**Hand-over note, body transport visit**

The customer is a small car assembler. Bare hatchback shells are pushed by hand between body shop and paint. They want a driverless tow tractor that follows the guide wire already in their floor, with a trolley behind it for one shell. With the other plants that have asked, count on 20 trains a year.

- **Load:** one shell of up to 350 kg, 1,680 mm wide and 3,800 mm long. Its sills have four 24 mm gauge holes, 1,300 mm apart across and 2,100 mm along, and must stand 650 mm above the floor at the stations. Other carts will be hooked on too, up to 800 kg in tow.
- **Duty:** at least 0.6 m/s. An eight-hour shift on one charge, moving half the time. Their chargers are 24 V.
- **Route:** level concrete, sometimes damp. Aisles leave 2,000 mm for everything that sticks out. Right-angle corners have a 2,000 mm radius, U-turns 3,500 mm. Door sills are 20 mm high, ramped 1 in 8.
- **People** walk the same aisles. A touch in front or along the flanks must stop the train before anything stiff reaches them.
- **Signals:** the wire carries 5 kHz, the code loops across it 10 kHz. Orders come by VHF radio.
- **Battery gas:** vented to EN 62485-3.
- **Mass:** under 1,000 kg without a shell, for the goods lift to the repair bay.
- **Upkeep:** their fitters have hand tools, a small press and a hoist. They must be able to change worn parts, drive the train off the wire, and move it when it is dead.
- **Price:** about 45,000 euros a train.

We build industrial trucks in small series. We have machining, sheet metal, welding, paint and an electronics bench, and regular suppliers for castings, forgings, mouldings, rubber, gears, springs, heat treatment and truck components.

# The design

## What the route asks of the pull

I take 600 kg for the tractor and 800 kg in tow.

- Rolling at 2 %: 1,400 × 9.81 × 0.02 = 275 N.
- One cart axle on a sill: 400 × 9.81 / 8 = 490 N.
- Together 765 N at the tyre.

Standing starts and snatches I cap at 1,300 N, which is the load case for the hitch and everything behind it.

## Main choices

| Choice | Taken | Alternative | Why it loses |
|---|---|---|---|
| Drive | one steered, driven wheel in front, two fixed wheels behind | two driven wheels steering by speed difference | a second motor, reduction, brake and controller, against the price aim |
| Reduction 25:1 | spur pair 17:85, bevel pair 12:60, about 90 % efficient | worm, about 75 % | 4.5 N m × 25 × 0.75 / 0.115 m = 734 N, short of 765 N |
| Trolley front | bogie on a turntable, steered by the drawbar | swivel castors, drawbar fixed to the frame | 3,050 mm from hitch to rear axle; the hitch runs at 3,400 mm radius in the U-turn, so the trolley would cut in by 3,500 − √(3,400² − 3,050²) = 2,000 mm, against 990 mm with the bogie |
| Hood | laser-cut and folded sheet | pressed | 20 hoods a year don't pay for press tools |

## One wheel that pulls and steers

A 24 V, 1 kW motor stands upright on the steering axis and gives 4.5 N m. At the 230 mm wheel that makes 4.5 × 25 × 0.9 = about 100 N m, or 870 N. The battery and drive unit alone put some 168 kg on this wheel, which grips with 820 N at a friction of 0.5. The frame's side walls add 23 kg. The hitch's pull of 647 N, 185 mm up, takes off 647 × 185/850 = 141 N. That leaves 866 N of grip, without the rest of the frame.

With 3 kN on the wheel, the inner taper roller bearing carries 3 × 150/81 = 5.6 kN, with levers taken to the bearings' pressure centres. At the keyway in its 25 mm hub seat the shaft sees 62 MPa in bending, and 72 MPa in torsion at the brake's full 200 N m.

The tyre's middle lies on the steering axis, so turning on the spot costs only scrub: 0.7 × 3,000 N × 70/4 mm = 37 N m. The steering gear motor gives 30 N m. A 15:60 chain makes that 114 N m and 45°/s. A crossed-roller ring rated 173 kN static carries the unit. Steering covers ±80°. Switches open one degree later, and pins stop it at 85°.

## The bumper sets the speed

The gearing would allow 1 m/s. The 8 N m brake on the motor holds back 8 × 25 / 0.115 = 1,740 N. From 1 m/s with 800 kg in tow, the train needs 1² / (2 × 1,740/1,400) = 0.40 m.

The bumper is a sprung steel band that reaches 462 mm ahead. At its shallowest point, the dip in the middle, 365 mm is left before the eye nut meets the front wall. At 0.7 m/s I estimate 330 mm on a slippery floor, 35 mm of it for a brake delay of 50 ms, which would leave only 35 mm. So the controller holds the train to 0.65 m/s. On a dry floor it then stops in 0.17 m plus 33 mm for the delay, on a slippery one in 295 × (0.65/0.7)² + 33 = 287 mm.

Two cords hold the dip in. A touch slackens one and opens its switch.

Sprung feelers guard the flanks. Each reaches 36 mm past the trolley's guard rail and can swing back 102°, about 800 mm of travel along the aisle. The 569 mm arm stands 27° forward of square, and reaches 959 mm from the middle as it swings. One of 635 mm at 37° would reach 1,024 mm, and a wall at the aisle's edge could hold it. Cord, feeler and stop-button switches form two normally closed channels to a safety relay, which drops contactor and brake together.

## A trolley that follows

Hitch to king pin is 950 mm, king pin to rear axle 2,100 mm. In the 3,500 mm U-turn the trolley cuts in by 3,500 − √(3,270² − 2,100²) = 990 mm. With the axle under the frame's rear end, at 2,950 mm, it would be 2,090 mm. The turntable settles at about 40°, and its stop is at 70°. The drawbar is hinged under the king pin because the hitch rises 26 mm when the tractor's rear wheels mount a sill. That tilts the drawbar 1.6°, and the hinge allows 6.5°.

Main rails of 120 × 60 × 3 see about 19 MPa under a 350 kg shell, over the rear axle. Four pins of 20 mm taper to 8 mm, so a shell finds them from 8 mm off. It rests on rubber rings at 650 mm.

## Battery, air and leads

Traction takes 52 A for 4 h, steering 10 A for 4 h and controls 5 A for 8 h. That is 288 Ah, or 77 % of a 375 Ah lead-acid battery. A second battery would bring the train to 1,085 kg, too heavy for the lift.

For 20.63 A of gassing (5.5 A per 100 Ah), venting needs 12 × 20.63 × 0.05 × 28 = 347 cm². The rear panel's 55 upper slots give 379 cm², of which the end of the hood's rail covers 6. Air comes in through two gaps of 105 × 469 mm beside the drive plate, 985 cm² less what the feeler plates cover.

Power and control leads run along one side, most sensor leads along the other. Five cables cross the steering joint in free loops of 300 mm between clips that stand 185 mm apart at full lock. No core of the stop chain crosses it.

## Materials and processes

| Pieces | Material | Process | What it asks of the shape |
|---|---|---|---|
| Frame walls, decks, drive plate | S235 | laser, some folded, welded | flat plates; the ring's seat is milled in the loose drive plate |
| Hood, door | DC01, 1.5 mm | laser, folded, welded | 4 mm inside radii |
| Trolley frame, drawbar | S235 hollow section | sawn, welded | square or mitred ends |
| Hitch | S355 | laser, sawn, welded | flat jaws |
| Gear case and cover | cast iron | sand cast, machined | draft, stock on joint faces |
| Spur gears | 16MnCr5 | hobbed, case hardened | ground bores |
| Wheel shaft | 42CrMo4 | turned, ground | seats ground in one holding |
| Rear hubs, axles | cast iron, C45 | turned | both bearing seats in one chucking |
| Band, feelers | 301, spring steel | laser and rolled; bent and hardened | plain strip and rod |
| Coil box, card guides | acetal | milled; laser and milled | no metal walls beside or under the coils |
| Card tray, power panel | aluminium | laser, tray folded | two bends at most |

Bought: motors, brake, bevel set, slewing ring, bearings, chain, castors, battery, chopper, safety relay, switches, pendant, radio and gas spring. The bonded tyres come from a wheel maker.

## Building it and getting at it

1. Weld and paint the frame, then bolt on rear wheels and hitch.
2. Build the drive unit on the bench. Each taper cone and cup is pressed alone, so no press force passes the rollers.
3. Hang the unit under its plate, lower it into the frame and fit four M10 bolts.
4. Fit steering gear, sensors, bumper, feelers, electrics, battery and hood.
5. Weld the trolley, join the bogie and couple up.

For service the hood swings up 70° on its side. With the hood and the coil box's arm off and the looms disconnected and unclipped, the same four bolts release the drive unit to the hoist. The motor lifts out once its leads, the sensor arm above it and four tie bolts are off.

## Check against the brief

The model doesn't yet have the flank sensors asked for below before release.

- **350 kg shell, gauge holes, 650 mm:** met, with 19 MPa in the main rails against S235's yield of 235 MPa. The 650 mm hold without load; how far the rubber rings settle under a shell is to be measured.
- **800 kg in tow over sills:** met on dry floor, 870 N of drive and 866 N of grip against 765 N. Grip on a damp sill is to be tested; if the wheel slips there, it needs ballast above it.
- **0.6 m/s:** met, 0.65 m/s.
- **Shift on one charge:** met by calculation, 77 % used of the 80 % that a lead-acid battery should give, with the motor at its rated current throughout. Their chargers match its 24 V; do their current and plug suit it too?
- **2,000 mm aisle:** met on the straight, 1,794 mm over the feelers at rest. A feeler that is pushed back reaches 959 mm from the middle on its way, 41 mm inside the aisle's edge if the wire lies in the middle. How far the tractor strays from the wire must be measured against that. Missed in curves, where the trolley cuts in by 990 mm in the U-turn and, I estimate, 1,100 mm in the tighter corners. Its tail swings out to some 930 mm from the wire, which must be tried against the aisle's edge. Do the curves have the 2 m inside the wire that its flank needs?
- **Corners and U-turns:** to be tested. I estimate at least 110 mm between trolley and tractor down to radii of 1,500 and 3,000 mm. In tighter turns the trolley's front corner hits the tractor.
- **Touch in front:** to be tested. On a slippery floor the train takes an estimated 287 mm of the bumper's 365 mm, which leaves 78 mm.
- **Touch along the flanks:** missed in part. On the straight the feelers catch anyone whom the trolley would run into, but a person who steps against its flank behind them touches no switch. In the U-turn the trolley's inner flank runs up to 990 + 860 = 1,850 mm inside the wire, and the feelers reach 0.9 m. The inside of curves must be fenced. Before release each flank of the trolley, and of any other cart, also needs sensors in the stop chain, still to be chosen, that stop the train before anything stiff reaches a person, in curves too.
- **Wire, codes, radio:** provided for, to be tested on their floor.
- **Venting:** met, 373 against 347 cm².
- **Mass:** met, about 800 kg against 1,000 kg.
- **Off the wire and dead:** met off the wire, with a pendant at creeping speed. A latching brake release lets a dead tractor roll, but whether its front wheel can be turned by hand against the steering gear is to be tested. If it can't, the steering chain must be opened first. Cords and feelers are bridged while the pendant drives, so the operator must hold an enabling switch.
- **Fitters' upkeep:** met for drive unit, motor, wheels and battery. The hood's gas spring has dynamic damping, which slows its rod from 100 to 10 mm/s before the hood meets its stop.
- **Price:** not costed. Bought parts and hours have to be priced against the 45,000 euros before release. The single drive wheel, bought truck parts and folded sheet serve it. Flank sensors add to it.

design.py (build123d, millimetres) builds the pieces and their assembly, and ends with product, the parts list, where each made piece names the folder of its shop programs. Its other words: bodies: what moves as one, the first standing still; joins: how the copies of a body hold; joints: a tree, each at 0 in the pose drawn; stops: copies that meet at the end of a range; loops: pins that close a linkage; couples: gears, screws, belts and cables; followers: pushed along until they touch; rolls: how it runs on the floor; springs: their two ends; cables: drawn only; order: each copy with the way it comes from, and how far; show: about six seconds of the product at work; along: threaded on before the wire is fixed; carries: the load of its use; yearly: how many are made in a year; spec: the ratings, loads, sizes and flows of such a product; drives: what moves each axis; tools: tool points with their payload; tolerances: datums, sizes and fits that matter, by piece. Part 1 of 6:

FILE: design.py
"""Wire-guided tow tractor with its body trolley. The tractor heads toward -y; the origin lies on the floor under its front wall."""
import math

from build123d import *


def sin(angle):
    return math.sin(math.radians(angle))


def cos(angle):
    return math.cos(math.radians(angle))


def tan(angle):
    return math.tan(math.radians(angle))


def polar(radius, angles, x=0):
    return [(x + radius * cos(a), radius * sin(a)) for a in angles]


def corners(x, y):
    return [(-x, -y), (x, -y), (x, y), (-x, y)]


def shifted(centre, points):
    return [(centre[0] + x, centre[1] + y) for x, y in points]


SIDES = (-1, 1)
ON = (Align.CENTER, Align.CENTER, Align.MIN)
UNDER = (Align.CENTER, Align.CENTER, Align.MAX)
PITCH = {3: 0.5, 4: 0.7, 5: 0.8, 6: 1, 8: 1.25, 10: 1.5, 12: 1.75, 20: 2.5}  # ISO 261 coarse
BALL_PRESS, TAPER_PRESS = 0.015, 0.03  # interference on the diameter
TYRE_BOND = 0.04  # primer and bond line, on the diameter
CLEAR = {3: 3.4, 4: 4.5, 5: 5.5, 6: 6.6, 8: 9, 10: 11, 12: 13.5}  # ISO 273 medium

# Lower body
BODY_W, BODY_L, SILL, WAIST, WALL = 820, 1500, 65, 350, 5
HALF = BODY_W / 2
INSIDE = HALF - WALL
CORD_X, CORD_Z, CORD_HOLE = 108, 230, 14

# Hood and service door
SKIN, SKIN_R = 1.5, 4
HOOD_TOP, HOOD_TOP_W, NOSE = 750, 600, 365
HOOD_FLANGE = 24
LEAN = math.degrees(math.atan2(HALF - HOOD_TOP_W / 2, HOOD_TOP - WAIST))  # sides, from upright
SLOPE = math.degrees(math.atan2(HOOD_TOP - WAIST, NOSE))  # door, from level
DOOR_FOOT, DOOR_HEAD, DOOR_FLANGE, DOOR_GAP = 2, 536, 18, 1.5  # up the slope from the waist
LOCK_X, LOCK_S, LOCK_D = 250, 483, 19
RAIL_S, RAIL_T = 505, 2
SCOOP_W, SCOOP_L, SCOOP_ANGLE, SCOOP_S = 240, 152, 21, 528
AERIAL_S, AERIAL_L, AERIAL_TILT = 94, 560, 9
HINGE_X, HINGE_Y, HINGE_Z, KNUCKLE_D, KNUCKLE_L, HINGE_PIN = 258, -4.4, 355.6, 14, 39, 8
KNUCKLE_GAP = 1
DOOR_OPEN = 60
STAY_X, STAY_T, STAY_IN, STAY_OUT, STAY_NOSE, STAY_FOOT = 365, 5, 85, 117, 142, (40, 140)
STAY_PIN_R, STAY_PIN_Z = 131, 338
LAMP_X, LAMP_Y, LAMP_D, LAMP_H, LAMP_SCREWS, GASKET_T, GASKET_SQUEEZED = 196, 1370, 90, 115, 56, 2, 1.7
HORN_AT, HORN_D = (65, 1365), 80
BUTTON_Y, BUTTON_PITCH, DEVICE_D = 1440, 60, 22  # IEC 60947-5-1 panel hole 22.3
BUTTON_X = [(k - 1.5) * BUTTON_PITCH for k in range(4)]
TERMINAL_AT, TERMINAL_W, TERMINAL_H, SIDE_STOP_AT = (900, 640), 180, 110, (520, 660)  # y and z on the hood's right side
HOLSTER_AT, PENDANT_SOCKET_AT = (1200, 460), (1070, 640)  # likewise
PENDANT_W, PENDANT_L, PENDANT_T, HOLSTER_H, HOLSTER_WALL, HOLSTER_BACK, HOLSTER_SCREWS = 70, 160, 44, 90, 4, 8, [(-22, 40), (22, 40)]
VENT_L, VENT_W, VENT_PITCH, OUTLETS, OUTLET_Z, INLETS, INLET_Z = 100, 7, (112, 13), (5, 11), 668, (5, 3), 400
HANDLE_AT, HANDLE_L, HANDLE_H, HANDLE_D = (-260, 540), 120, 45, 12

# The hood swings up on its right edge, and uncovers battery, power panel and steering gear
HOOD_HINGE, HOOD_HINGE_Y, HOOD_OPEN = (415.4, 354.6), (750, 1420), 70
LEAF_W, LEAF_T = 25, 8
DOUBLER_L, DOUBLER_W, DOUBLER_UP, PLUG_WELD_D, PLUG_WELDS = 78, 40, 8, 10, [(11, 15), (28, 15)]  # inside the skin, behind the hood's leaves
BOW_Y, BOW_T, BOW_W, BOW_FOOT, HOOD_RAIL_X = 746, 5, 45, 20, 258
QUADRANT_IN, QUADRANT_OUT, QUADRANT_NOSE, HOOD_STOP_R, HOOD_STOP_ANGLE, EAR_W = 36, 83, 108, 95, 170, 36  # about the hinge
HOOD_STOP = shifted(HOOD_HINGE, polar(HOOD_STOP_R, [HOOD_STOP_ANGLE]))[0]
STRUT_FOOT, STRUT_HEAD = (180, 300), (354, 492)  # the gas spring's ball studs, x and z
STRUT_BLOCK, STRUT_SCREWS = (66, 30), [(-22, 0), (22, 0)]
STRUT_L, STRUT_STROKE, STRUT_ROD, STRUT_D, STRUT_TUBE, STRUT_END, BALL_D, BALL_RISE, STUD_L = 385, 150, 8, 18, 192, 20, 10, 11, 12.5

# Bumper band
BAND_T, BAND_Z, BAND_H, BAND_LAP, BAND_ROOT = 0.8, 100, 243, 60, -12
BAND_FLARE, BAND_DIP, BAND_DIP_X, BAND_DIP_Y = 18, 20, 68, -400
ROOT_R, LOBE_R, DIP_R = 60, 205, 300
EDGING_WALL, EDGING_GRIP, EDGING_CAP, SKIRT_H = 2.5, 9, 4, 58
CLAMP_Y, CLAMP_W, CLAMP_T, CLAMP_PITCH = 35, 30, 4, 95
CLAMP_Z = [BAND_Z + BAND_H / 2 + k * CLAMP_PITCH for k in (-1, 0, 1)]

# Feelers
FEELER_D, FEELER_R, FEELER_ARM, FEELER_RISE, FEELER_UP, FEELER_SWEEP = 6, 15, 569, 9, 785, 27  # each reaches 35 past the trolley's guard rail, and stays within 960 of the middle as it swings
FEELER_X, FEELER_Y, FEELER_Z = 392, 450, 332
FEELER_LEG, FEELER_FOLD = 78, 75  # it gives way backward and forward until it lies 15 degrees from the side, for longer than the train takes to stop
FEELER_RANGE = (FEELER_SWEEP - FEELER_FOLD, FEELER_SWEEP + FEELER_FOLD)
FEELER_PLATE_Z, FEELER_PLATE_T, SLEEVE_D, SLEEVE_L, SLEEVE_RIM, LEVER_T = 297, 8, 12, 42, 3, 10
FEELER_CAM_Z = FEELER_PLATE_Z + FEELER_PLATE_T + SLEEVE_RIM
LEVER_Z = FEELER_CAM_Z - SLEEVE_L - LEVER_T - 0.2
LEVER_W, LEVER_HUB, SPRING_ARM, SPRING_SPAN, SPRING_D, SPRING_WIRE, ANCHOR_D = 12, 22, 28, 150, 12, 1.4, 5
SPRING_COILS, SPRING_FREE, ANCHOR_OVER, LEVER_ANCHOR_L, PLATE_ANCHOR_L = 48, 86, 3, 25, 30
SPRING_Z, SPRING_L = LEVER_Z + LEVER_ANCHOR_L - ANCHOR_OVER, SPRING_SPAN - SPRING_ARM - ANCHOR_D
CROSS_PIN_D, CROSS_PIN_L, CROSS_PIN_Z = 2, 20, (LEVER_Z + LEVER_T / 2, FEELER_CAM_Z + LEVER_T / 2)  # ISO 8752, through lever and cam
NOTCH_LIFT, FEELER_TRAVEL = 3, (-0.5, 4.5)  # the cam forces the switch open 8 degrees either side of rest
INWARD = Rot(0, 0, 180 - FEELER_SWEEP)  # notch, switch, lever and spring lie opposite the arm

# Axes
STEER_Y, WHEELBASE, OVERHANG, STEER_RANGE = 490, 850, 250, 80
REAR_Y = STEER_Y + WHEELBASE
HITCH_Y, HITCH_Z, HITCH_RANGE = REAR_Y + OVERHANG, 185, 70
HITCH_ANGLE, TROLLEY_ANGLE, DRAWBAR_L = 11, 42, 950  # from the tractor's centre line
# On a route with right-angle corners of radius 1500 or more and U-turns of 3000 or more, the trolley clears the tractor by 110 and stays off its stops.
# The chopper governs the top speed: the train stands within 220 with a shell, and within 290 with 800 kg in tow on a slippery floor; the bumper gives 365.
TOP_SPEED = 650  # mm/s

# Inside of the frame
REAR_T, WEB_T, BEARER_Y, BEARER_Z, BULKHEAD_Y = 8, 6, 255, 200, 730
REAR_WALL_Y = BODY_L - SKIN - REAR_T
PLATE_W, PLATE_T, PLATE_HOLE, SEAT_DEPTH = 600, 15, 240, 3
PLATE_TOP = WAIST + PLATE_T
LUG_X, LUG_W, LUG_L = 270, 50, 40  # carry the drive plate
SHELF_Z, SHELF_T = 270, 6
WELL_W, WELL_T, WELL_R, DECK_Z, DECK_T = 300, 5, 6, 235, 6
WELL_Y = BULKHEAD_Y + WEB_T
PLATE_BOLTS = [(s * LUG_X, y - STEER_Y) for y in (BEARER_Y + WEB_T + LUG_L / 2, BULKHEAD_Y - LUG_L / 2) for s in SIDES]
BATTERY_L, BATTERY_W, BATTERY_H = 621, 281, 627  # DIN 43535 tray for twelve cells 3 PzS 375
BATTERY_Z = SILL + WELL_T
BATTERY_CLAMP_X, BATTERY_CLAMP_W, BATTERY_CLAMP_T = 185, 50, 6
BATTERY_CLAMP_Y = WELL_Y + BATTERY_L + BATTERY_CLAMP_W / 2

# Rear wheels and hitch
REAR_D, REAR_W, REAR_HUB_D, TRACK = 200, 80, 160, 600
REAR_BORE, REAR_SEAT, REAR_BEARING_W, CIRCLIP_T, CIRCLIP_D = 25, 52, 15, 2, 55  # bearing 6205, circlip DIN 472
AXLE_PLAY = 0.05  # before zinc; plated, the axle slides through both bearings by hand
REAR_HUB_HOLE, AXLE_HEAD, AXLE_FLATS, AXLE_THREAD = 25, 10, 30, 31
FORK_IN, FORK_T, FORK_R, FORK_L = 160, 8, 10, 130
FORK_H = DECK_Z - DECK_T - REAR_D / 2
FORK_SCREWS = corners(28, 45)
HITCH_T, JAW_GAP, HITCH_PIN, HITCH_HOLE, JAW_R, EYE_T, R_CLIP_HOLE = 15, 40, 25, 26, 35, 20, 5.5
EYE_HOLE = 28  # lets the eye pitch 8 degrees on the pin
HITCH_BOLTS = corners(70, 55)

# Drive unit: x runs along the wheel's shaft, heights are from the floor
WHEEL_D, WHEEL_W, RIM_D = 230, 70, 180
AXLE_Z = WHEEL_D / 2
SPUR_M, PINION_N, GEAR_N, GEAR_W, GEAR_Z, BACKLASH = 2, 17, 85, 20, 259, 0.1
BEVEL_M, BEVEL_N, CROWN_N, BEVEL_FACE, BEVEL_SHIFT = 2.5, 12, 60, 24, 0.45
LAY_X = SPUR_M * (PINION_N + GEAR_N) / 2
SMALL_TAPER, LARGE_TAPER = (20, 47, 15.25, 14, 12), (35, 72, 18.25, 17, 15)  # 30204 and 30207: bore, outside, width, cone, cup
BEVEL_SHANK = SMALL_TAPER[0] + 0.01  # k6, for the cones that turn with it
SHIM_T = 0.5  # DIN 988, chosen at assembly to set the bevel gears' mesh and the wheel bearings' preload
HUB_X, HUB_END, HUB_SEAT, HUB_SPIGOT, WEB_X, WEB_W, WHEEL_PCD = -18, 30, 25, 55, -6, 12, 90
WHEEL_SCREWS = polar(WHEEL_PCD / 2, range(36, 360, 72))
NOSE_X, SEAL_X, SEAL_LAND, SEAL_D, SEAL_W, INNER_CUP_X, CROWN_X, CROWN_END, CROWN_SEAT = 38, 44, 32, 52, 7, 54, 117, 147, 38
SEAL_DEPTH, SEAL_LEAD, SEAL_RAMP, LAND_START, LAND_RAMP = 7.5, 1.5, 30, 29.2, 20  # DIN 3760: lead-ins for the seal's jacket and its lip
SEAL_MOUTH = SEAL_X + SEAL_DEPTH + SEAL_LEAD
OUTER_CUP_X, CUP_SEAT, CONE_SEAT = CROWN_END + LARGE_TAPER[2], LARGE_TAPER[1] - TAPER_PRESS, LARGE_TAPER[0] + TAPER_PRESS
DRUM_END, DRUM_BORE, DRUM_R, DRUM_FLANGE_R, SIDE_T, SIDE_SPIGOT = 156, 160, 87, 98, 8, 8
SIDE_SCREWS, DRAIN_R = polar(90, range(0, 360, 60)), 64
PAN_X, PAN_IN, PAN_R, PAN_FLANGE_R, PAN_Z, CASE_TOP = 85, 108, 116, 136, 236, 295
COVER_SCREWS, DOWELS = polar(126, (30, 90, 135, 225, 270, 330), PAN_X), polar(126, (60, 300), PAN_X)
DOWEL_D, DOWEL_L, DOWEL_SUNK, DOWEL_POSITION, DIAMOND_LAND, DIAMOND_PLAY, DIAMOND_TIGHT = 8, 24, 11, 0.03, 1.5, 0.02, 0.02
COVER_RING_D, COVER_CORD = 222, 3  # O-ring
CARTRIDGE_D, CARTRIDGE_Z, CARTRIDGE_FLANGE, CARTRIDGE_T, HEAD_Z, UPPER_CUP_Z = 60, 243, 86, 7, 193, 230
CARTRIDGE_SCREWS = polar(37, range(45, 360, 90))
GEAR_FOOT, GEAR_BORE, PINION_BORE, PINION_W = UPPER_CUP_Z + SMALL_TAPER[2], 18, 16, 24
PINION_Z = GEAR_Z + (GEAR_W - PINION_W) / 2
RING_BORE, RING_D, RING_W, RING_TRACK, RING_HOLES, RING_SUNK = 160, 295, 35, 228, 12, (17.5, 10.8)  # crossed roller ring RU228G
INNER_SCREWS, OUTER_SCREWS = (polar(r, [(k + 0.5) * 360 / RING_HOLES for k in range(RING_HOLES)]) for r in (92, 135))
RING_Z = WAIST + SEAT_DEPTH - RING_W
COVER_TOP, PAD_D, MOTOR_Z = RING_Z - 3, 208, RING_Z + 4
STOP_R, STOP_D, STOP_L, STOP_SUNK, STOP_ANGLE = 190, 20, 45, 14, 91
MOTOR_KEY, GEAR_KEY, SPROCKET_KEY = (5, 5, 16, 3, 2.3), (6, 6, 25, 3.5, 2.8), (6, 6, 20, 3.5, 2.8)  # DIN 6885: width, height, length, depth in shaft and in hub
HUB_KEY, CROWN_KEY = (8, 7, 40, 4, 3.3), (10, 8, 25, 5, 3.3)
SHAFT_COLLAR, SHAFT_TAPPED, GEAR_HOLE, BUSH_HOLE, CAP_R, CAP_BUSH_Z = 46, 28, 25, 8, 37, 12
GEAR_HUB = [(14, GEAR_FOOT - GEAR_Z), (18, 0)]
BREATHER_AT, FILLER_WAY, DIPSTICK_Z, COIL_CABLE_AT = (140, 85), 26, 252, (-74, 0)
MOTOR_D, MOTOR_L, MOTOR_REGISTER, MOTOR_SHAFT, MOTOR_RING_D, PINION_WAY = 140, 210, 80, 20, 92, 42
MOTOR_SCREWS, MOTOR_STUDS = polar(61, range(45, 360, 90)), polar(61, (252, 288))
BRAKE_Z, BRAKE_D, BRAKE_H, BRAKE_BORE = MOTOR_Z + MOTOR_L, 103, 43, 14
CABLE_RING_T, CABLE_RING_BORE, CABLE_TONGUE, STUD_WINDOW = 5, 102, (104, 122), (60, 82)  # on the motor, under its tie bolts
TIE_BOLT_L = MOTOR_L + CABLE_RING_T + 10
RELEASE_Z, RELEASE_T, RELEASE_R, RELEASE_REST, RELEASE_TURN, RELEASE_LUG = 26, 6, 125, -15, 40, 5  # the brake's hand release
BRAKE_SCREWS, CAP_SCREWS, TACHO_SCREWS = polar(45, (90, 210, 330)), polar(43, (30, 150, 270)), polar(28.5, (0, 180))
TACHO_Z, TACHO_BORE, CAP_H, CAM_T, CAM_R, CAM_HALF, CAM_RISE, CAM_RAMP = BRAKE_Z + BRAKE_H, 10, 33, 10, 47.5, 51, 3, 30
CAM_SCREWS = polar(28, (245, 295))
ARM_Z, ARM_T, ARM_W, ARM_NOSE, ARM_BACK, ARM_FOOT = TACHO_Z + CAP_H + 16, 5, 200, 50, 180, 55
ARM_SCREWS = [(x, ARM_BACK + 33) for x in (-70, 70)]
LIMIT_ANGLES, LIMIT_R, LIMIT_DROP, LIMIT_TRAVEL, LIMIT_HOLES, LIMIT_ROLLER, POT_SHAFT = (45, 135), 45, 9.5, (0, 3), [(40, -10), (40, 10)], 12, 6
STUB_L, COUPLING_D, COUPLING_L, COUPLING_SCREW, POT_H, POT_T, POT_HOLE, POT_WASHER_T, POT_SCREWS = 14, 25, 28, 5, 22, 2, 9, 2, [(0, -37), (0, 37)]
COUPLING_Z, POT_Z = TACHO_Z + CAP_H + 4, ARM_Z + ARM_T + POT_H
COIL_WEB_Y, COIL_T, COIL_Z, COIL_Y, BOX_W, BOX_L, BOX_H, BOX_WALL = -170, 5, 90, -255, 180, 125, 36, 12
COIL_ARM_SCREWS, COIL_ARM_CORNER = [(x, -143) for x in (-24, 24)], 15  # its corners stay 5 off the gear case's cast rim
BOX_SCREWS, COIL_POSTS, STANDOFF_H = corners(BOX_W / 2 - 7, BOX_L / 2 - 7), corners(64, 36), 15
COIL_BOARD_L, COIL_BOARD_W, BOX_FLOOR, BOX_TAPPED = 140, 84, 4, 14

# Steering chain, ISO 606 08B-1; it runs bare under the locked hood
CHAIN_PITCH, ROLLER_D, CHAIN_INNER, CHAIN_W, CHAIN_H, TOOTH_W = 12.7, 8.51, 7.75, 16, 11.8, 7.2
SMALL_N, LARGE_N, LINKS, SPROCKET_Z, SPROCKET_L, GEARMOTOR_SHAFT = 15, 60, 74, 387, 28, 20
SMALL_R, LARGE_R = (CHAIN_PITCH / 2 / sin(180 / n) for n in (SMALL_N, LARGE_N))
CHAIN_C = 2 * LARGE_R
for _ in range(30):  # the centre distance at which the links close
    SPLAY = math.degrees(math.asin((LARGE_R - SMALL_R) / CHAIN_C))
    CHAIN_C = (LINKS - (SMALL_N + LARGE_N) / 2 - (LARGE_N - SMALL_N) * SPLAY / 180) * CHAIN_PITCH / 2 / cos(SPLAY)
BRACKET_T, BRACKET_R, BRACKET_W, BRACKET_IN, BRACKET_H, BRACKET_FOOT = 5, 5, 100, 74, 64, 140
BRACKET_SCREWS, GEARMOTOR_SCREWS = corners(26, 120), polar(32.5, range(45, 360, 90))
TENSION_Y, TENSION_H, BLOCK = -97, 20, 20

# Electrics
PANEL_AT, PANEL_W, PANEL_L, PANEL_T = (-280, 1010), 230, 500, 10
PANEL_SCREWS = corners(PANEL_W / 2 - 12, PANEL_L / 2 - 12)
CHOPPER_AT, CHOPPER_SCREWS, CHOPPER_STUDS = (-10, -130), corners(62, 82), corners(36, 62)  # on the panel
CONTACTOR_AT, CONTACTOR_SCREWS = (-60, 40), [(-36, 0), (36, 0)]
FUSE_REACH, FUSE_D, FUSE_H, FUSE_BAR, POLE_TAPPED = 40, 26, 46, 4, 20  # on the battery's plus pole
FUSE_BLOCK_AT, FUSE_BLOCK_SCREWS = (50, 20), [(-34, 0), (34, 0)]
SOCKET_W, SOCKET_L, SOCKET_H, SOCKET_SCREWS, POLE_X = 55, 80, 26, [(0, -22), (0, 0)], 14
SOCKET_AT, LEAD_D = (-240, 325), 10  # x and z on the inside of the rear wall
RACK_AT, RACK_W, RACK_T, RACK_MOUNTS, MOUNT_H = (160, 158), 210, 2, corners(92, 55), 20
CARD_L, CARD_H, CARD_T, CARD_X = 160, 100, 1.6, (-60, -20, 20, 60)  # IEC 60297 Eurocard
GUIDE_W, GUIDE_T, GUIDE_SLOT, GUIDE_DEPTH, GUIDE_LIFT, GUIDE_SCREW_X = 190, 10, 2, 3, 4, 85
RACK_IN = CARD_L + 0.5 + 2 * (GUIDE_T - GUIDE_DEPTH)
CARD_Z = SHELF_Z + MOUNT_H + RACK_T
RADIO_AT, RADIO_SCREWS, CONVERTER_AT, CONVERTER_SCREWS = (-70, 170), [(-68, 0), (68, 0)], (-270, 170), [(-72, 0), (72, 0)]
SAFETY_RELAY_AT, SAFETY_RELAY_SCREWS, SAFETY_RELAY_H = (-240, 85), [(-54, 0), (54, 0)], 100
CORD_SWITCH_Y, CORD_SWITCH_SCREWS = 60, [(-11, -8), (11, -8)]
HOOD_SOCKET_AT, HOOD_SOCKET_SCREWS = (335, 190), [(0, -48), (0, 48)]
SHELF_SLOT_AT = (30, 200)
SIGNAL_D, CLIP_W, CLIP_WALL, CLIP_FOOT, CLIP_REACH = 5, 12, 2.5, 2, 8  # a P-clip's screw stands CLIP_REACH beside its bore
WIDE_CLIP, LOOM_CLIP, TRIO_CLIP = 20, 15, 11  # bores that grip: two leads or the control loom, the signal loom, three signal cables
RING_CLIP_Y, RING_TRIO_X, ARM_LOOM_X, WEB_CLIP_Z, WEB_RUN_X, WEB_RUN_Z = -110, 30, 32, 165, 85, 55
SIGNAL_X, SIGNAL_CLIP_Y, CONTROL_X, CONTROL_CLIP_Y, FRONT_LOOM_Y, FRONT_CLIP_X = 235, (40, -110), -307, (150, 10), -185, (-170, 20)  # from the steering axis
LEAD_CLIP_AT = (SOCKET_AT[0] - PANEL_AT[0], 210)  # on the panel
HOOD_CLIP_Y, HOOD_CLIP_Z, HOOD_CLIP_D = (650, 850, 1250), 540, 22

# Trolley: its origin lies on the floor under the king pin, +y runs to its rear
FRAME_TOP, RAIL_X, FRAME_FRONT, FRAME_L = 385, 650, -330, 3480
MAIN, CROSS, LIGHT, GUARD, POST, BEAM = (120, 60, 3), (80, 60, 3), (40, 40, 2), (20, 40, 2), (60, 60, 3), (100, 50, 4)  # hollow sections EN 10219
FRAME_Z = FRAME_TOP - MAIN[1]
TROLLEY_BASE = 2100  # well ahead of the frame's rear end, so that the trolley cuts in less
CROSS_Y = (FRAME_FRONT + CROSS[0] / 2, 260, 1200, TROLLEY_BASE, 2950)
GUARD_X, GUARD_FRONT, GUARD_REAR, GUARD_ANGLE, RUNG_Y, RUNG_PITCH, RUNGS = 850, 20, 3150, 40, 170, 582, 5
GUARD_Z = FRAME_Z + 2 * MAIN[2] + GUARD[1] / 2  # the rungs butt on the flat of the main rail, above its rounded edge
GUARD_TOP = GUARD_Z + GUARD[1] / 2
TAIL_Y, TAIL_ANGLE, TREAD_L, TREAD_T, CORNER_H, CORNER_Z = 2985, 45, 480, 3, 140, 335
POST_X, POST_Y, UPPER_RAIL_Z, SHELL_Z, BUFFER_H, POST_CAP_T = 650, (480, 2580), 475, 650, 20, 10
GUSSET_W, GUSSET_T, STAKE, STAKE_H, STAKE_Y = 90, 5, (40, 8), 105, (670, 1150, 1630)
FENCE_X, FENCE_OVER, FENCE_Y = (STAKE[0] - GUARD[0]) / 2 - GUARD_X, 50, (GUARD_FRONT + 15, *[RUNG_Y + k * RUNG_PITCH for k in range(RUNGS - 1)])  # a rail on stakes over the left guard
FENCE_L = FENCE_Y[-1] - FENCE_Y[0] + 2 * FENCE_OVER
SIGN_X, SIGN_W, SIGN_H = -310, 150, 90
BODY_PIN, BODY_PIN_L, BODY_PIN_TIP, GAUGE_HOLE = 20, 100, (8, 35), 24
CASTOR_D, CASTOR_H, CASTOR_X, CASTOR_SCREWS, PAD_T = 200, 240, 540, corners(40, 52.5), 10
TURNTABLE_D, TURNTABLE_T, WEAR_T, TURNTABLE_RANGE, KING_PIN, KING_BUSH, KING_THREAD = 300, 10, 5, 70, 40, 48, 32
KING_PLAY = 0.14  # in the loose bush, whose bore closes as it is pressed in
TURNTABLE_STOP_Y = (BEAM[0] + STOP_D) / 2 / cos(TURNTABLE_RANGE)
EYE_L, EYE_W, DRAWBAR_GAP, DRAWBAR_TAIL = 230, 44, 110, 60
PIVOT_PIN, PIVOT_D, PIVOT_WALL, PIVOT_L, PIVOT_PLAY, CHEEK_T, CHEEK_W, CHEEK_R = 16, 25, 4, 160, 1, 10, 80, 24  # the drawbar's hinge
DRAWBAR_Z = HITCH_Z - JAW_GAP / 2 + EYE_T + POST[1] / 2

# Body shell, the trolley's load
SHELL_WALL, SHELL_AXLES, ARCH_R, FLARE_W, BEAD_H, GATE_OPEN, GATE_GAP, BONNET_OPEN = 25, (330, 2850), 370, 50, 16, 11, 160, 11
SHELL_SIDE = [(-300, 650), (-400, 800), (-410, 1220), (230, 1750), (900, 1805), (1600, 1780), (2060, 1330), (3300, 1170), (3380, 1030), (3360, 650)]
SHELL_SECTION = [(750, 640), (820, 950), (770, 1290), (540, 1755), (0, 1810)]
SHELL_PLAN = [(730, -420), (820, 400), (825, 2400), (720, 3400)]
SHELL_WINDOWS = [[(330, 1310), (1050, 1310), (1050, 1690), (500, 1670), (290, 1390)], [(1140, 1310), (1970, 1310), (1590, 1680), (1140, 1690)]]
DOOR_SEAMS = [[(265, 1290), (420, 1120), (670, 990), (810, 730), (1095, 730), (1095, 1290)], [(1095, 730), (2050, 730), (2100, 1080), (2020, 1290)], [(-200, 1150), (3200, 1110)], [(720, 975), (2380, 915)]]
DRIP_RAIL = [(300, 1720), (1600, 1720), (2020, 1320)]
GATE_EDGE, GATE_LOCK = [(690, 1095), (690, 1260), (490, 1825)], (0, 1215)
FILLER_AT, DOOR_HANDLES, VALANCE_Z, VALANCE_HOLES, EXHAUST_X, BONNET = (50, 1290), [(480, 1150), (1390, 1150)], (895, 935), [(550, 830, 70), (690, 835, 40)], -490, (650, 2170, 3290)


# ---------------------------------------------------------------- sketches that several pieces use

def half_section(points, plane=Plane.XZ):
    """Half the section of a round piece, from points (radius, height); a third number chamfers that corner."""
    outline = []
    for before, point, after in zip([points[-1], *points], points, [*points[1:], points[0]]):
        corner = Vector(point[:2])
        outline += [corner + (Vector(p[:2]) - corner).normalized() * point[2] for p in (before, after)] if len(point) > 2 else [corner]
    with BuildSketch(plane) as sketch:
        Polygon(*outline, align=None)
    return sketch.sketch


def folded(plane, line, thickness, radius, shift=0):
    """The section of a folded sheet: the metal lies left of the line, from shift on; radius is the inside one, or a list of them."""
    points = [Vector(p) for p in line]
    lefts = [(b - a).normalized().rotate(Axis.Z, 90) for a, b in zip(points, points[1:])]
    mitres = [lefts[0], *[(a + b) / (1 + a.dot(b)) for a, b in zip(lefts, lefts[1:])], lefts[-1]]
    near, far = ([p + m * d for p, m in zip(points, mitres)] for d in (shift, shift + thickness))
    radii = radius if isinstance(radius, list) else [radius] * len(line)
    with BuildSketch(plane) as sketch:
        Polygon(*near, *far[::-1], align=None)
        for k, r in zip(range(1, len(line) - 1), radii):
            outer, inner = (near[k], far[k]) if lefts[k - 1].cross(lefts[k]).Z > 0 else (far[k], near[k])
            fillet(sketch.vertices().sort_by_distance(inner)[0], r)
            fillet(sketch.vertices().sort_by_distance(outer)[0], r + thickness)
    return sketch.sketch


def mirrored(half):
    """A whole outline, anticlockwise, from its right half."""
    return [*half, *[(-x, y) for x, y in half[::-1] if x]]


def keyed_bore(d, key):
    """A bore with its keyway toward +x."""
    with BuildSketch() as sketch:
        Circle(d / 2)
        Rectangle(d / 2 + key[4], key[0], align=(Align.MIN, Align.CENTER))
    return sketch.sketch


def key_seat(d, key, z):
    """The outline of a shaft's keyway on its floor, which faces +x."""
    with BuildSketch(Plane.YZ.offset(d / 2 - key[3])) as sketch:
        with Locations((0, z)):
            SlotOverall(key[2], key[0], rotation=90)
    return sketch.sketch


def flank(module, teeth, shift, backlash, radii):
    """Half the angle of a 20 degree involute tooth at each radius."""
    base = module * teeth / 2 * cos(20)
    involute = lambda r: math.sqrt((r / base) ** 2 - 1) - math.acos(base / r) if r > base else 0
    half = (math.pi / 2 + 2 * shift * tan(20) - backlash / module) / teeth + involute(module * teeth / 2)
    return [math.degrees(half - involute(r)) for r in radii]


def all_round(edges, count):
    """The face inside so many copies of one tooth's edges."""
    with BuildSketch() as sketch:
        add(Face(Wire([edge.rotate(Axis.Z, 360 * k / count) for k in range(count) for edge in edges])))
    return sketch.sketch


def spur_outline(teeth):
    """A spur gear's outline, with a tooth toward +x."""
    root, tip = SPUR_M * (teeth / 2 - 1.25), SPUR_M * (teeth / 2 + 1)
    start = max(root, SPUR_M * teeth / 2 * cos(20))
    radii = [start, (start + tip) / 2, tip]
    halves = flank(SPUR_M, teeth, 0, BACKLASH, radii)
    with BuildLine() as tooth:
        for way in SIDES:
            ThreePointArc(*[polar(r, [way * h])[0] for r, h in zip(radii, halves)])
            if start > root:
                Line(polar(root, [way * halves[0]])[0], polar(start, [way * halves[0]])[0])
        Line(*polar(tip, [-halves[2], halves[2]]))
        Line(*polar(root, [halves[0], 360 / teeth - halves[0]]))
    return all_round(tooth.edges(), teeth)


def bevel_gap(teeth, mate, shift):
    """One tooth gap of a straight bevel gear toward +x, from just outside its heel to just past its toe. The apex is the origin, the gear lies at +z."""
    cone = math.degrees(math.atan2(teeth, mate))
    reach, virtual = BEVEL_M * math.hypot(teeth, mate) / 2, teeth / cos(cone)
    radii = [BEVEL_M * (virtual / 2 + shift + h) for h in (-1.25, -0.4, 0.4, 1.3)]
    gaps = [180 / virtual - h for h in flank(BEVEL_M, virtual, shift, 2 * BACKLASH, radii)]
    side = [(r * cos(g) - BEVEL_M * virtual / 2, r * sin(g)) for r, g in zip(radii, gaps)]
    along = Vector(sin(cone), 0, cos(cone))
    back = Plane(along * reach, (cos(cone), 0, -sin(cone)), along)
    outline = [back.from_local_coords(p) for p in [(x, -y) for x, y in side] + side[::-1]]
    heel, toe = ([p * f for p in outline] for f in (1.08, 0.92 - BEVEL_FACE / reach))
    walls = [(heel[k - 1], heel[k], toe[k], toe[k - 1]) for k in range(len(outline))]
    return Solid(Shell([Face(Wire.make_polygon(points)) for points in (heel, toe, *walls)]))


def bevel_point(teeth, mate, height, toe=False):
    """(radius, distance from the apex) of a point that stands height above a bevel gear's pitch cone, at its heel or toe."""
    cone, reach = math.degrees(math.atan2(teeth, mate)), BEVEL_M * math.hypot(teeth, mate) / 2
    f = 1 - BEVEL_FACE / reach * toe
    return f * (reach * sin(cone) + height * cos(cone)), f * (reach * cos(cone) - height * sin(cone))


def sprocket_outline(teeth):
    """An ISO 606 sprocket's outline, with a roller seat toward +x."""
    pitch_r, seat = CHAIN_PITCH / 2 / sin(180 / teeth), 0.515 * ROLLER_D
    span, step = 70 - 45 / teeth, 360 / teeth
    edge = Vector(pitch_r - seat * cos(span), seat * sin(span))
    tip = Vector(pitch_r + 2.4, 0).rotate(Axis.Z, step * 0.46)
    flipped = lambda p: Vector(p.X, -p.Y)
    with BuildLine() as tooth:
        ThreePointArc(flipped(edge), (pitch_r - seat, 0), edge)
        Polyline(edge, tip, flipped(tip).rotate(Axis.Z, step), flipped(edge).rotate(Axis.Z, step))
    return all_round(tooth.edges(), teeth)


def chain_pins():
    """The chain's pins, from the top of the small sprocket (the origin) round the large one."""
    run, wrap, pins = CHAIN_C * cos(SPLAY) / CHAIN_PITCH, LARGE_N * (0.5 + SPLAY / 180), []
    for s in range(LINKS):
        if s < run:
            pins.append(Vector(s * CHAIN_PITCH, SMALL_R).rotate(Axis.Z, SPLAY))
        elif s < run + wrap:
            pins.append(Vector(CHAIN_C, 0) + Vector(0, LARGE_R).rotate(Axis.Z, SPLAY - (s - run) * 360 / LARGE_N))
        elif s < 2 * run + wrap:
            pins.append(Vector((2 * run + wrap - s) * CHAIN_PITCH, -SMALL_R).rotate(Axis.Z, -SPLAY))
        else:
            pins.append(Vector(0, -SMALL_R).rotate(Axis.Z, -SPLAY - (s - 2 * run - wrap) * 360 / SMALL_N))
    return pins


def hollow_section(size, plane=Plane.XY):
    width, height, wall = size
    with BuildSketch(plane) as sketch:
        RectangleRounded(width, height, 2 * wall)
        RectangleRounded(width - 2 * wall, height - 2 * wall, wall, mode=Mode.SUBTRACT)
    return sketch.sketch


def at(x=0, y=0, z=0, up=(0, 0, 1), along=None):
    """A place whose z axis points up and whose x axis points along."""
    return Plane((x, y, z), along or ((0, 0, 1) if up[0] else (1, 0, 0)), up).location


PX, NX, PY, NY, PZ, NZ = (1, 0, 0), (-1, 0, 0), (0, 1, 0), (0, -1, 0), (0, 0, 1), (0, 0, -1)

# P-clips as (bore, place), in the coordinates of the pieces that carry them. A place's x points from the screw to the loom
ARM_TOP, ARM_REAR, NOSE_CLIP_Y = ARM_Z + ARM_T - PLATE_TOP, ARM_BACK + ARM_T, CLIP_W / 2 - ARM_NOSE
RING_CLIPS = [(WIDE_CLIP, at(0, RING_CLIP_Y, CABLE_RING_T)), (TRIO_CLIP, at(RING_TRIO_X, RING_CLIP_Y, CABLE_RING_T, PZ, NX))]
ARM_CLIPS = [*[(bore, at(s * ARM_LOOM_X, NOSE_CLIP_Y, ARM_TOP, PZ, (-s, 0, 0))) for s, bore in zip(SIDES, (WIDE_CLIP, TRIO_CLIP))],
             *[(bore, place) for s, bore in zip(SIDES, (WIDE_CLIP, LOOM_CLIP)) for place in (at(s * ARM_LOOM_X, ARM_REAR, WEB_CLIP_Z, PY, (-s, 0, 0)), at(s * WEB_RUN_X, ARM_REAR, WEB_RUN_Z, PY, NZ))]]
PLATE_CLIPS = [*[(LOOM_CLIP, at(SIGNAL_X, y, PLATE_T)) for y in SIGNAL_CLIP_Y], *[(WIDE_CLIP, at(CONTROL_X, y, PLATE_T, PZ, NX)) for y in CONTROL_CLIP_Y], *[(WIDE_CLIP, at(x, FRONT_LOOM_Y, PLATE_T, PZ, PY)) for x in FRONT_CLIP_X]]
PANEL_CLIPS = [(WIDE_CLIP, at(*LEAD_CLIP_AT))]


def clip_screws(clips):
    return [place * Pos(-bore / 2 - CLIP_REACH, 0) for bore, place in clips]


def in_plan(places):
    return [(place.position.X, place.position.Y) for place in places]


# ---------------------------------------------------------------- welded frame

def make_side_wall():
    """x runs to the rear, y is the height. The ends of the notch stop the feeler."""
    notch = 2 * (HALF - FEELER_X) * tan(FEELER_FOLD) + FEELER_D / cos(FEELER_FOLD)
    with BuildPart() as wall:
        with BuildSketch():
            with Locations((0, SILL)):
                Rectangle(BODY_L, WAIST - SILL, align=Align.MIN)
            with Locations((FEELER_Y, FEELER_Z - 4)):
                Rectangle(notch, WAIST, align=(Align.CENTER, Align.MIN), mode=Mode.SUBTRACT)
        extrude(amount=WALL)
        with Locations([(CLAMP_Y, z) for z in CLAMP_Z]):
            Hole(2.5)  # M5
    return wall.part


def make_front_wall():
    with BuildPart() as wall:
        with BuildSketch():
            with Locations((0, SILL)):
                Rectangle(2 * INSIDE, WAIST - SILL, align=(Align.CENTER, Align.MIN))
        extrude(amount=WALL)
        with Locations([(s * CORD_X, CORD_Z) for s in SIDES]):
            Hole(CORD_HOLE / 2)
    return wall.part


def make_rear_wall():
    with BuildPart() as wall:
        with BuildSketch():
            with Locations((0, SILL)):
                Rectangle(2 * INSIDE, WAIST - SILL, align=(Align.CENTER, Align.MIN))
        extrude(amount=REAR_T)
        with Locations([(x, HITCH_Z + z) for x, z in HITCH_BOLTS]):
            Hole(CLEAR[12] / 2)
        with Locations(shifted(SOCKET_AT, SOCKET_SCREWS)):
            Hole(2.5)  # M5
    return wall.part


def make_bulkhead():
    with BuildPart() as web:
        with BuildSketch():
            with Locations((0, SILL)):
                Rectangle(2 * INSIDE, WAIST - SILL, align=(Align.CENTER, Align.MIN))
            with Locations([(s * TRACK / 2 * 0.92, (SILL + DECK_Z) / 2) for s in SIDES]):
                RectangleRounded(170, 100, 30, mode=Mode.SUBTRACT)  # hand holes
            with Locations(HOOD_STOP):
                Circle(EAR_W / 2)  # ear for the hood's stop pin
                Rectangle(EAR_W, EAR_W, align=(Align.CENTER, Align.MAX))
                Circle(STOP_D / 2 + 0.15, mode=Mode.SUBTRACT)
        extrude(amount=WEB_T)
        with Locations(shifted(STRUT_FOOT, STRUT_SCREWS)):
            Hole(CLEAR[6] / 2)
    return web.part


def make_bearer():
    with BuildPart() as web:
        with BuildSketch():
            with Locations((0, BEARER_Z)):
                Rectangle(2 * INSIDE, WAIST - BEARER_Z, align=(Align.CENTER, Align.MIN))
        extrude(amount=WEB_T)
    return web.part


STEERING_STOPS = polar(STOP_R, (STOP_ANGLE, -STOP_ANGLE))
PLATE_M8, PLATE_M5 = [*ARM_SCREWS, *[(x - CHAIN_C, y) for x, y in BRACKET_SCREWS]], in_plan(clip_screws(PLATE_CLIPS))


def drive_plate_blank():
    front, rear = BEARER_Y - STEER_Y, WELL_Y - STEER_Y
    with BuildPart() as blank:
        with BuildSketch():
            with Locations((0, (front + rear) / 2)):
                RectangleRounded(PLATE_W, rear - front, 10)
        extrude(amount=PLATE_T)
        Hole(PLATE_HOLE / 2)
        with Locations(BREATHER_AT):
            Hole(FILLER_WAY / 2)  # over the oil filler while the wheel stands straight
    return blank.part


def make_drive_plate():
    """The steering axis is the origin; the slewing ring's seat is milled in the underside. It lifts out with the drive unit."""
    with BuildPart() as plate:
        add(drive_plate_blank())
        Cylinder(RING_D / 2 + 0.02, SEAT_DEPTH, align=ON, mode=Mode.SUBTRACT)  # H8
        with Locations(OUTER_SCREWS):
            Hole(5)  # M10
        with Locations(PLATE_BOLTS):
            Hole(CLEAR[10] / 2)
        with Locations(STEERING_STOPS):
            Hole(STOP_D / 2)  # H7
        with Locations(PLATE_M8):
            Hole(4)  # M8
        with Locations(PLATE_M5):
            Hole(2.5)  # M5
    return plate.part


def make_plate_lug():
    with BuildPart() as lug:
        Box(LUG_W, LUG_L, PLATE_T, align=ON)
        Hole(5)  # M10
    return lug.part


STRUT_Y = BOW_Y + BOW_T


def make_strut_block():
    """Screwed to the bulkhead; it carries the gas spring's lower ball stud."""
    with BuildPart() as block:
        with BuildSketch():
            RectangleRounded(*STRUT_BLOCK, 5)
        extrude(amount=STRUT_Y - WELL_Y)
        with Locations((0, 0), *STRUT_SCREWS):
            Hole(3)  # M6
    return block.part


SHELF_M5 = shifted(RADIO_AT, RADIO_SCREWS) + shifted(CONVERTER_AT, CONVERTER_SCREWS) + shifted(SAFETY_RELAY_AT, SAFETY_RELAY_SCREWS) + shifted(HOOD_SOCKET_AT, HOOD_SOCKET_SCREWS)
CORD_SCREWS = [point for s in SIDES for point in shifted((s * CORD_X, CORD_SWITCH_Y), CORD_SWITCH_SCREWS)]


def make_shelf():
    with BuildPart() as shelf:
        with BuildSketch():
            with Locations((0, WALL)):
                Rectangle(2 * INSIDE, BEARER_Y - WALL, align=(Align.CENTER, Align.MIN))
            with Locations(SHELF_SLOT_AT):
                SlotOverall(60, 26, rotation=90, mode=Mode.SUBTRACT)  # way for the bumper switches' cables
            with Locations([(s * (STAY_X + STAY_T / 2), 0) for s in SIDES]):
                SlotOverall(2 * STAY_OUT + 6, STAY_T + 9, rotation=90, mode=Mode.SUBTRACT)  # ways for the door's stays
            with Locations(CORD_SCREWS):
                SlotOverall(16, 6, rotation=90, mode=Mode.SUBTRACT)  # the cords are tensioned along these
        extrude(amount=SHELF_T)
        with Locations(shifted(RACK_AT, RACK_MOUNTS)):
            Hole(3)  # M6
        with Locations(SHELF_M5):
            Hole(2.5)  # M5
    return shelf.part


def make_battery_well():
    height = DECK_Z - SILL
    with BuildPart() as well:
        extrude(folded(Plane.XZ, [(-WELL_W / 2 - 2, height), (-WELL_W / 2 - 2, 0), (WELL_W / 2 + 2, 0), (WELL_W / 2 + 2, height)], WELL_T, WELL_R), REAR_WALL_Y - WELL_Y, dir=PY)
        with Locations((0, 100), (0, BATTERY_L - 100)):
            Hole(15)  # drains
    return well.part


def deck(side, holes):
    """A deck beside the battery well, in the frame's x and y; holes: (places, diameter)."""
    with BuildPart() as plate:
        with BuildSketch():
            with Locations((side * (WELL_W / 2 + 2 + INSIDE) / 2, (WELL_Y + REAR_WALL_Y) / 2)):
                Rectangle(INSIDE - WELL_W / 2 - 2, REAR_WALL_Y - WELL_Y)
        extrude(amount=DECK_T)
        with Locations([(side * TRACK / 2 + x, REAR_Y + y) for x, y in FORK_SCREWS]):
            Hole(CLEAR[8] / 2)
        with Locations((side * BATTERY_CLAMP_X, BATTERY_CLAMP_Y)):
            Hole(3)  # M6
        for places, d in holes:
            with Locations(places):
                Hole(d / 2)  # tapped
    return plate.part


def make_power_deck():
    return deck(-1, [(shifted(PANEL_AT, PANEL_SCREWS), 6)])


def make_wheel_deck():
    return deck(1, [])


def make_battery_clamp():
    with BuildPart() as bar:
        with BuildSketch():
            RectangleRounded(2 * BATTERY_CLAMP_X + 44, BATTERY_CLAMP_W, 6)
            with Locations([(s * BATTERY_CLAMP_X, 0) for s in SIDES]):
                SlotOverall(22, CLEAR[6], rotation=90, mode=Mode.SUBTRACT)
        extrude(amount=BATTERY_CLAMP_T)
    return bar.part


def make_stop_pin():
    r = STOP_D / 2 + 0.02  # 0.04 tight in the gear cover and the drive plate; the others are welded
    with BuildPart() as pin:
        revolve(half_section([(0, 0), (r, 0, 1), (r, STOP_L, 1), (0, STOP_L)]), Axis.Z)
    return pin.part


# ---------------------------------------------------------------- hood and service door

def hood_inside(z):
    """Half the width inside the hood at a height."""
    return HALF - (z - WAIST) * tan(LEAN) - SKIN / cos(LEAN)


def on_hood_side(y, z):
    """A place on the outside of the hood's right side; its x runs to the rear."""
    return at(HALF - (z - WAIST) * tan(LEAN), y, z, (cos(LEAN), 0, sin(LEAN)), PY)


TERMINAL, SIDE_STOP, TERMINAL_SCREWS = on_hood_side(*TERMINAL_AT), on_hood_side(*SIDE_STOP_AT), corners(TERMINAL_W / 2 - 7, TERMINAL_H / 2 - 7)
HOLSTER, PENDANT_SOCKET = on_hood_side(*HOLSTER_AT), on_hood_side(*PENDANT_SOCKET_AT)
HANDLE_SCREWS = [(s * HANDLE_L / 2, 0) for s in SIDES]

def make_hood():
    height, side = HOOD_TOP - WAIST, (HOOD_TOP - WAIST) / cos(LEAN)
    low, high = (SKIN_R + SKIN) * tan(45 + LEAN / 2), side - (SKIN_R + SKIN) * tan(45 - LEAN / 2)  # where the flat side ends
    front_low, front_high = NOSE * low / side, NOSE * high / side
    line = mirrored([(HALF - HOOD_FLANGE, 0), (HALF, 0), (HOOD_TOP_W / 2, height)])
    with BuildPart() as hood:
        extrude(folded(Plane.XZ.offset(-front_low), line, SKIN, SKIN_R), BODY_L - front_low, dir=PY)
        with BuildSketch(Plane((HALF, 0, 0), PY, (cos(LEAN), 0, sin(LEAN))), Plane((-HALF, 0, 0), PY, (cos(LEAN), 0, -sin(LEAN)))):
            Polygon((0, low), (front_low, low), (front_high, high), (front_high, side + 10), (0, side + 10), align=None)
        extrude(amount=10, both=True, mode=Mode.SUBTRACT)
        with Locations((0, 0, height)):
            Box(HOOD_TOP_W - 10, 2 * front_high, 10, mode=Mode.SUBTRACT)
        with BuildSketch(Plane.XY.offset(height)):
            with Locations(HORN_AT, *[(x, BUTTON_Y) for x in BUTTON_X], *[(s * LAMP_X, LAMP_Y) for s in SIDES]):
                Circle(DEVICE_D / 2 + 0.15)
            with Locations([(s * LAMP_X + t * LAMP_SCREWS / 2, LAMP_Y) for s in SIDES for t in SIDES]):
                Circle(CLEAR[5] / 2)
        extrude(amount=-SKIN, mode=Mode.SUBTRACT)
        with BuildSketch(Pos(0, 0, -WAIST) * TERMINAL):
            RectangleRounded(TERMINAL_W - 29, TERMINAL_H - 29, 3)
            with Locations(TERMINAL_SCREWS):
                Circle(CLEAR[4] / 2)
        with BuildSketch(Pos(0, 0, -WAIST) * SIDE_STOP, Pos(0, 0, -WAIST) * PENDANT_SOCKET):
            Circle(DEVICE_D / 2 + 0.15)
        with BuildSketch(Pos(0, 0, -WAIST) * HOLSTER):
            with Locations(HOLSTER_SCREWS):
                Circle(CLEAR[4] / 2)
        extrude(amount=2 * SKIN, both=True, mode=Mode.SUBTRACT)
    return hood.part


def make_rear_panel():
    """Welded into the hood's rear end; y is the height."""
    low, high = WAIST + SKIN, HOOD_TOP - SKIN
    with BuildPart() as panel:
        with BuildSketch() as outline:
            Polygon(*mirrored([(hood_inside(low), low), (hood_inside(high), high)]), align=None)
            fillet(outline.vertices(), SKIN_R + 0.3)
            with Locations(shifted(HANDLE_AT, HANDLE_SCREWS)):
                Circle(CLEAR[6] / 2, mode=Mode.SUBTRACT)
            for z, counts in ((INLET_Z, INLETS), (OUTLET_Z, OUTLETS)):  # 380 cm2 of outlet for the battery's hydrogen, EN 62485-3; air also comes in under the drive unit
                with Locations((0, z)):
                    with GridLocations(*VENT_PITCH, *counts):
                        SlotOverall(VENT_L, VENT_W, mode=Mode.SUBTRACT)
        extrude(amount=SKIN)
    return panel.part


def make_hood_bow():
    """Carries the gas spring's thrust down to the front hinge; its quadrant's nose comes up under a pin on the bulkhead. y is the height."""
    foot, roof, inset = WAIST + 10, HOOD_TOP - SKIN, BOW_W / cos(LEAN)
    heel, flange = WAIST + DOUBLER_UP - SKIN, WAIST + SKIN
    nose = HOOD_STOP_ANGLE + math.degrees(math.asin(STOP_D / 2 / HOOD_STOP_R)) + HOOD_OPEN
    with BuildPart() as bow:
        with BuildSketch() as outline:
            with Locations(HOOD_HINGE):
                Circle(QUADRANT_NOSE)
                Polygon((0, 0), *polar(2 * QUADRANT_NOSE, (nose, 270)), align=None, mode=Mode.INTERSECT)
                Circle(QUADRANT_OUT)
                Circle(QUADRANT_IN, mode=Mode.SUBTRACT)
            Polygon((0, 0), (INSIDE - 7, 0), (INSIDE - 7, WAIST), (hood_inside(foot + 20), foot + 20), (hood_inside(roof), roof), (0, roof), align=None, mode=Mode.INTERSECT)
            Polygon((HALF - 2 * SKIN_R - SKIN, flange), (hood_inside(heel), heel), (hood_inside(roof), roof), (-hood_inside(roof), roof), (-hood_inside(foot), foot), (BOW_FOOT - hood_inside(foot), foot),
                    (inset - hood_inside(roof - BOW_W), roof - BOW_W), (hood_inside(roof - BOW_W) - inset, roof - BOW_W), (hood_inside(flange) - inset, flange), align=None)
            chamfer(outline.vertices().group_by(Axis.Y)[-1], 8)
            fillet(outline.vertices().filter_by(lambda v: abs(v.Y - roof + BOW_W) < 1), 30)
            with Locations(STRUT_HEAD):
                Circle(CLEAR[6] / 2, mode=Mode.SUBTRACT)
            with Locations((hood_inside(HOOD_CLIP_Z), HOOD_CLIP_Z)):
                SlotOverall(2 * HOOD_CLIP_D + 8, HOOD_CLIP_D + 2, rotation=LEAN, mode=Mode.SUBTRACT)  # way for the loom
        extrude(amount=BOW_T)
    return bow.part


def make_hinge_doubler():
    """Plug welded through the skin to a hinge leaf; one ends on the bow, the other on the rear panel."""
    with BuildPart() as doubler:
        Box(DOUBLER_L, DOUBLER_W, BOW_T, align=(Align.MIN, Align.MIN, Align.MAX))
        with Locations(PLUG_WELDS):
            Hole(PLUG_WELD_D / 2)
    return doubler.part


HOOD_RAIL_L = BODY_L - SKIN - BOW_Y - BOW_T


def make_hood_rail():
    """From the bow to the rear panel: it keeps the open hood from twisting."""
    return tube(LIGHT, HOOD_RAIL_L)


def make_lock_rail():
    """Behind the door's head: the door shuts on it, and the locks' tongues catch under it."""
    height = lambda s: WAIST + s * sin(SLOPE) - DOOR_FLANGE * cos(SLOPE)
    head = RAIL_S + (HOOD_TOP - SKIN - height(RAIL_S)) / sin(SLOPE)
    with BuildPart() as rail:
        with BuildSketch() as outline:
            Polygon(*mirrored([(hood_inside(height(s)), s) for s in (RAIL_S, head)]), align=None)
            chamfer(outline.vertices().group_by(Axis.Y)[-1], 6)
        extrude(amount=RAIL_T)
    return rail.part


def make_door():
    """The outer face is z = 0; y runs up the slope from the waist."""
    bend = SKIN_R + SKIN
    edge = lambda s: Vector(hood_inside(WAIST + s * sin(SLOPE)) - DOOR_GAP, s)
    along = (edge(DOOR_HEAD) - edge(0)).normalized()
    flat = lambda s: (edge(s).X - bend / along.Y, s)
    flange = [(0, -DOOR_FLANGE), (0, 0), (-2 * bend, 0)]
    start, stop = 55, DOOR_HEAD - 2 * bend
    with BuildPart() as door:
        with BuildSketch():
            Polygon(*mirrored([flat(DOOR_FOOT), flat(DOOR_HEAD - bend)]), align=None)
        extrude(amount=-SKIN)
        side = extrude(folded(Plane(edge(start), along.cross(Vector(PZ)), -along), flange, SKIN, SKIN_R), (edge(stop) - edge(start)).length, dir=along)
        mirror(side, Plane.YZ)
        extrude(folded(Plane((0, DOOR_HEAD), PY, PX), flange, SKIN, SKIN_R), flat(DOOR_HEAD)[0] - bend, both=True)
        with BuildSketch():
            with Locations([(s * LOCK_X, LOCK_S) for s in SIDES]):
                Circle(LOCK_D / 2 + 0.1)
            with Locations((0, AERIAL_S)):
                Circle(5.25)
            with Locations((0, SCOOP_S - 80)):
                with GridLocations(105, 15, 2, 5):
                    SlotOverall(92, 7)  # air ways under the scoop, too narrow for a finger
        extrude(amount=-SKIN, mode=Mode.SUBTRACT)
    return door.part


def make_scoop():
    """The door's grip and air inlet. The origin is the roof's edge that lies on the door."""
    bend, cheek_end = SKIN_R + SKIN, 30
    depth = lambda length: length * tan(SCOOP_ANGLE)
    line = [(-SCOOP_W / 2, SKIN), (-SCOOP_W / 2, -depth(SCOOP_L) - 1), (SCOOP_W / 2, -depth(SCOOP_L) - 1), (SCOOP_W / 2, SKIN)]
    with BuildPart() as scoop:
        extrude(folded(Plane.XZ.offset(cheek_end), [line[2], line[3], line[0], line[1]], SKIN, SKIN_R), SCOOP_L - cheek_end, dir=NY)
        Box(SCOOP_W - 2 * bend, SCOOP_L, SKIN, align=(Align.CENTER, Align.MAX, Align.MIN))
        with BuildSketch(Plane.YZ):
            Polygon((0, 0), (-2 * SCOOP_L, -depth(2 * SCOOP_L)), (0, -depth(2 * SCOOP_L)), align=None)
        extrude(amount=SCOOP_W, both=True, mode=Mode.SUBTRACT)
    return scoop.part


STAY_PIN_ANGLE = math.degrees(math.asin((STAY_PIN_Z - HINGE_Z) / STAY_PIN_R))


def make_door_stay():
    """A quadrant about the hinge; its nose comes up under a pin on the side wall. x runs to the rear, y up."""
    face = -HINGE_Y * sin(SLOPE) + (HINGE_Z - WAIST) * cos(SLOPE) + SKIN  # from the hinge to the door's inner face
    door = Rot(0, 0, SLOPE) * Pos(0, -face)
    nose = STAY_PIN_ANGLE - math.degrees(math.asin(STOP_D / 2 / STAY_PIN_R)) - DOOR_OPEN
    with BuildPart() as stay:
        with BuildSketch() as outline:
            Circle(STAY_NOSE)
            Polygon((0, 0), *polar(2 * STAY_NOSE, (-90, nose)), align=None, mode=Mode.INTERSECT)
            Circle(STAY_OUT)
            Circle(STAY_IN, mode=Mode.SUBTRACT)
            with Locations(door * Pos(STAY_FOOT[0], 0)):
                Rectangle(STAY_FOOT[1] - STAY_FOOT[0], DOOR_FLANGE, align=(Align.MIN, Align.MAX))
            with Locations(door):
                Rectangle(2 * STAY_NOSE, STAY_NOSE, align=(Align.CENTER, Align.MIN), mode=Mode.SUBTRACT)
            with Locations((2 * WALL - HINGE_Y, 0)):
                Rectangle(STAY_NOSE, 2 * STAY_NOSE, align=(Align.MAX, Align.CENTER), mode=Mode.SUBTRACT)  # clear of the front wall
            fillet(outline.vertices().sort_by_distance((*polar(STAY_OUT, [nose])[0], 0))[0], 2)
        extrude(amount=STAY_T)
    return stay.part
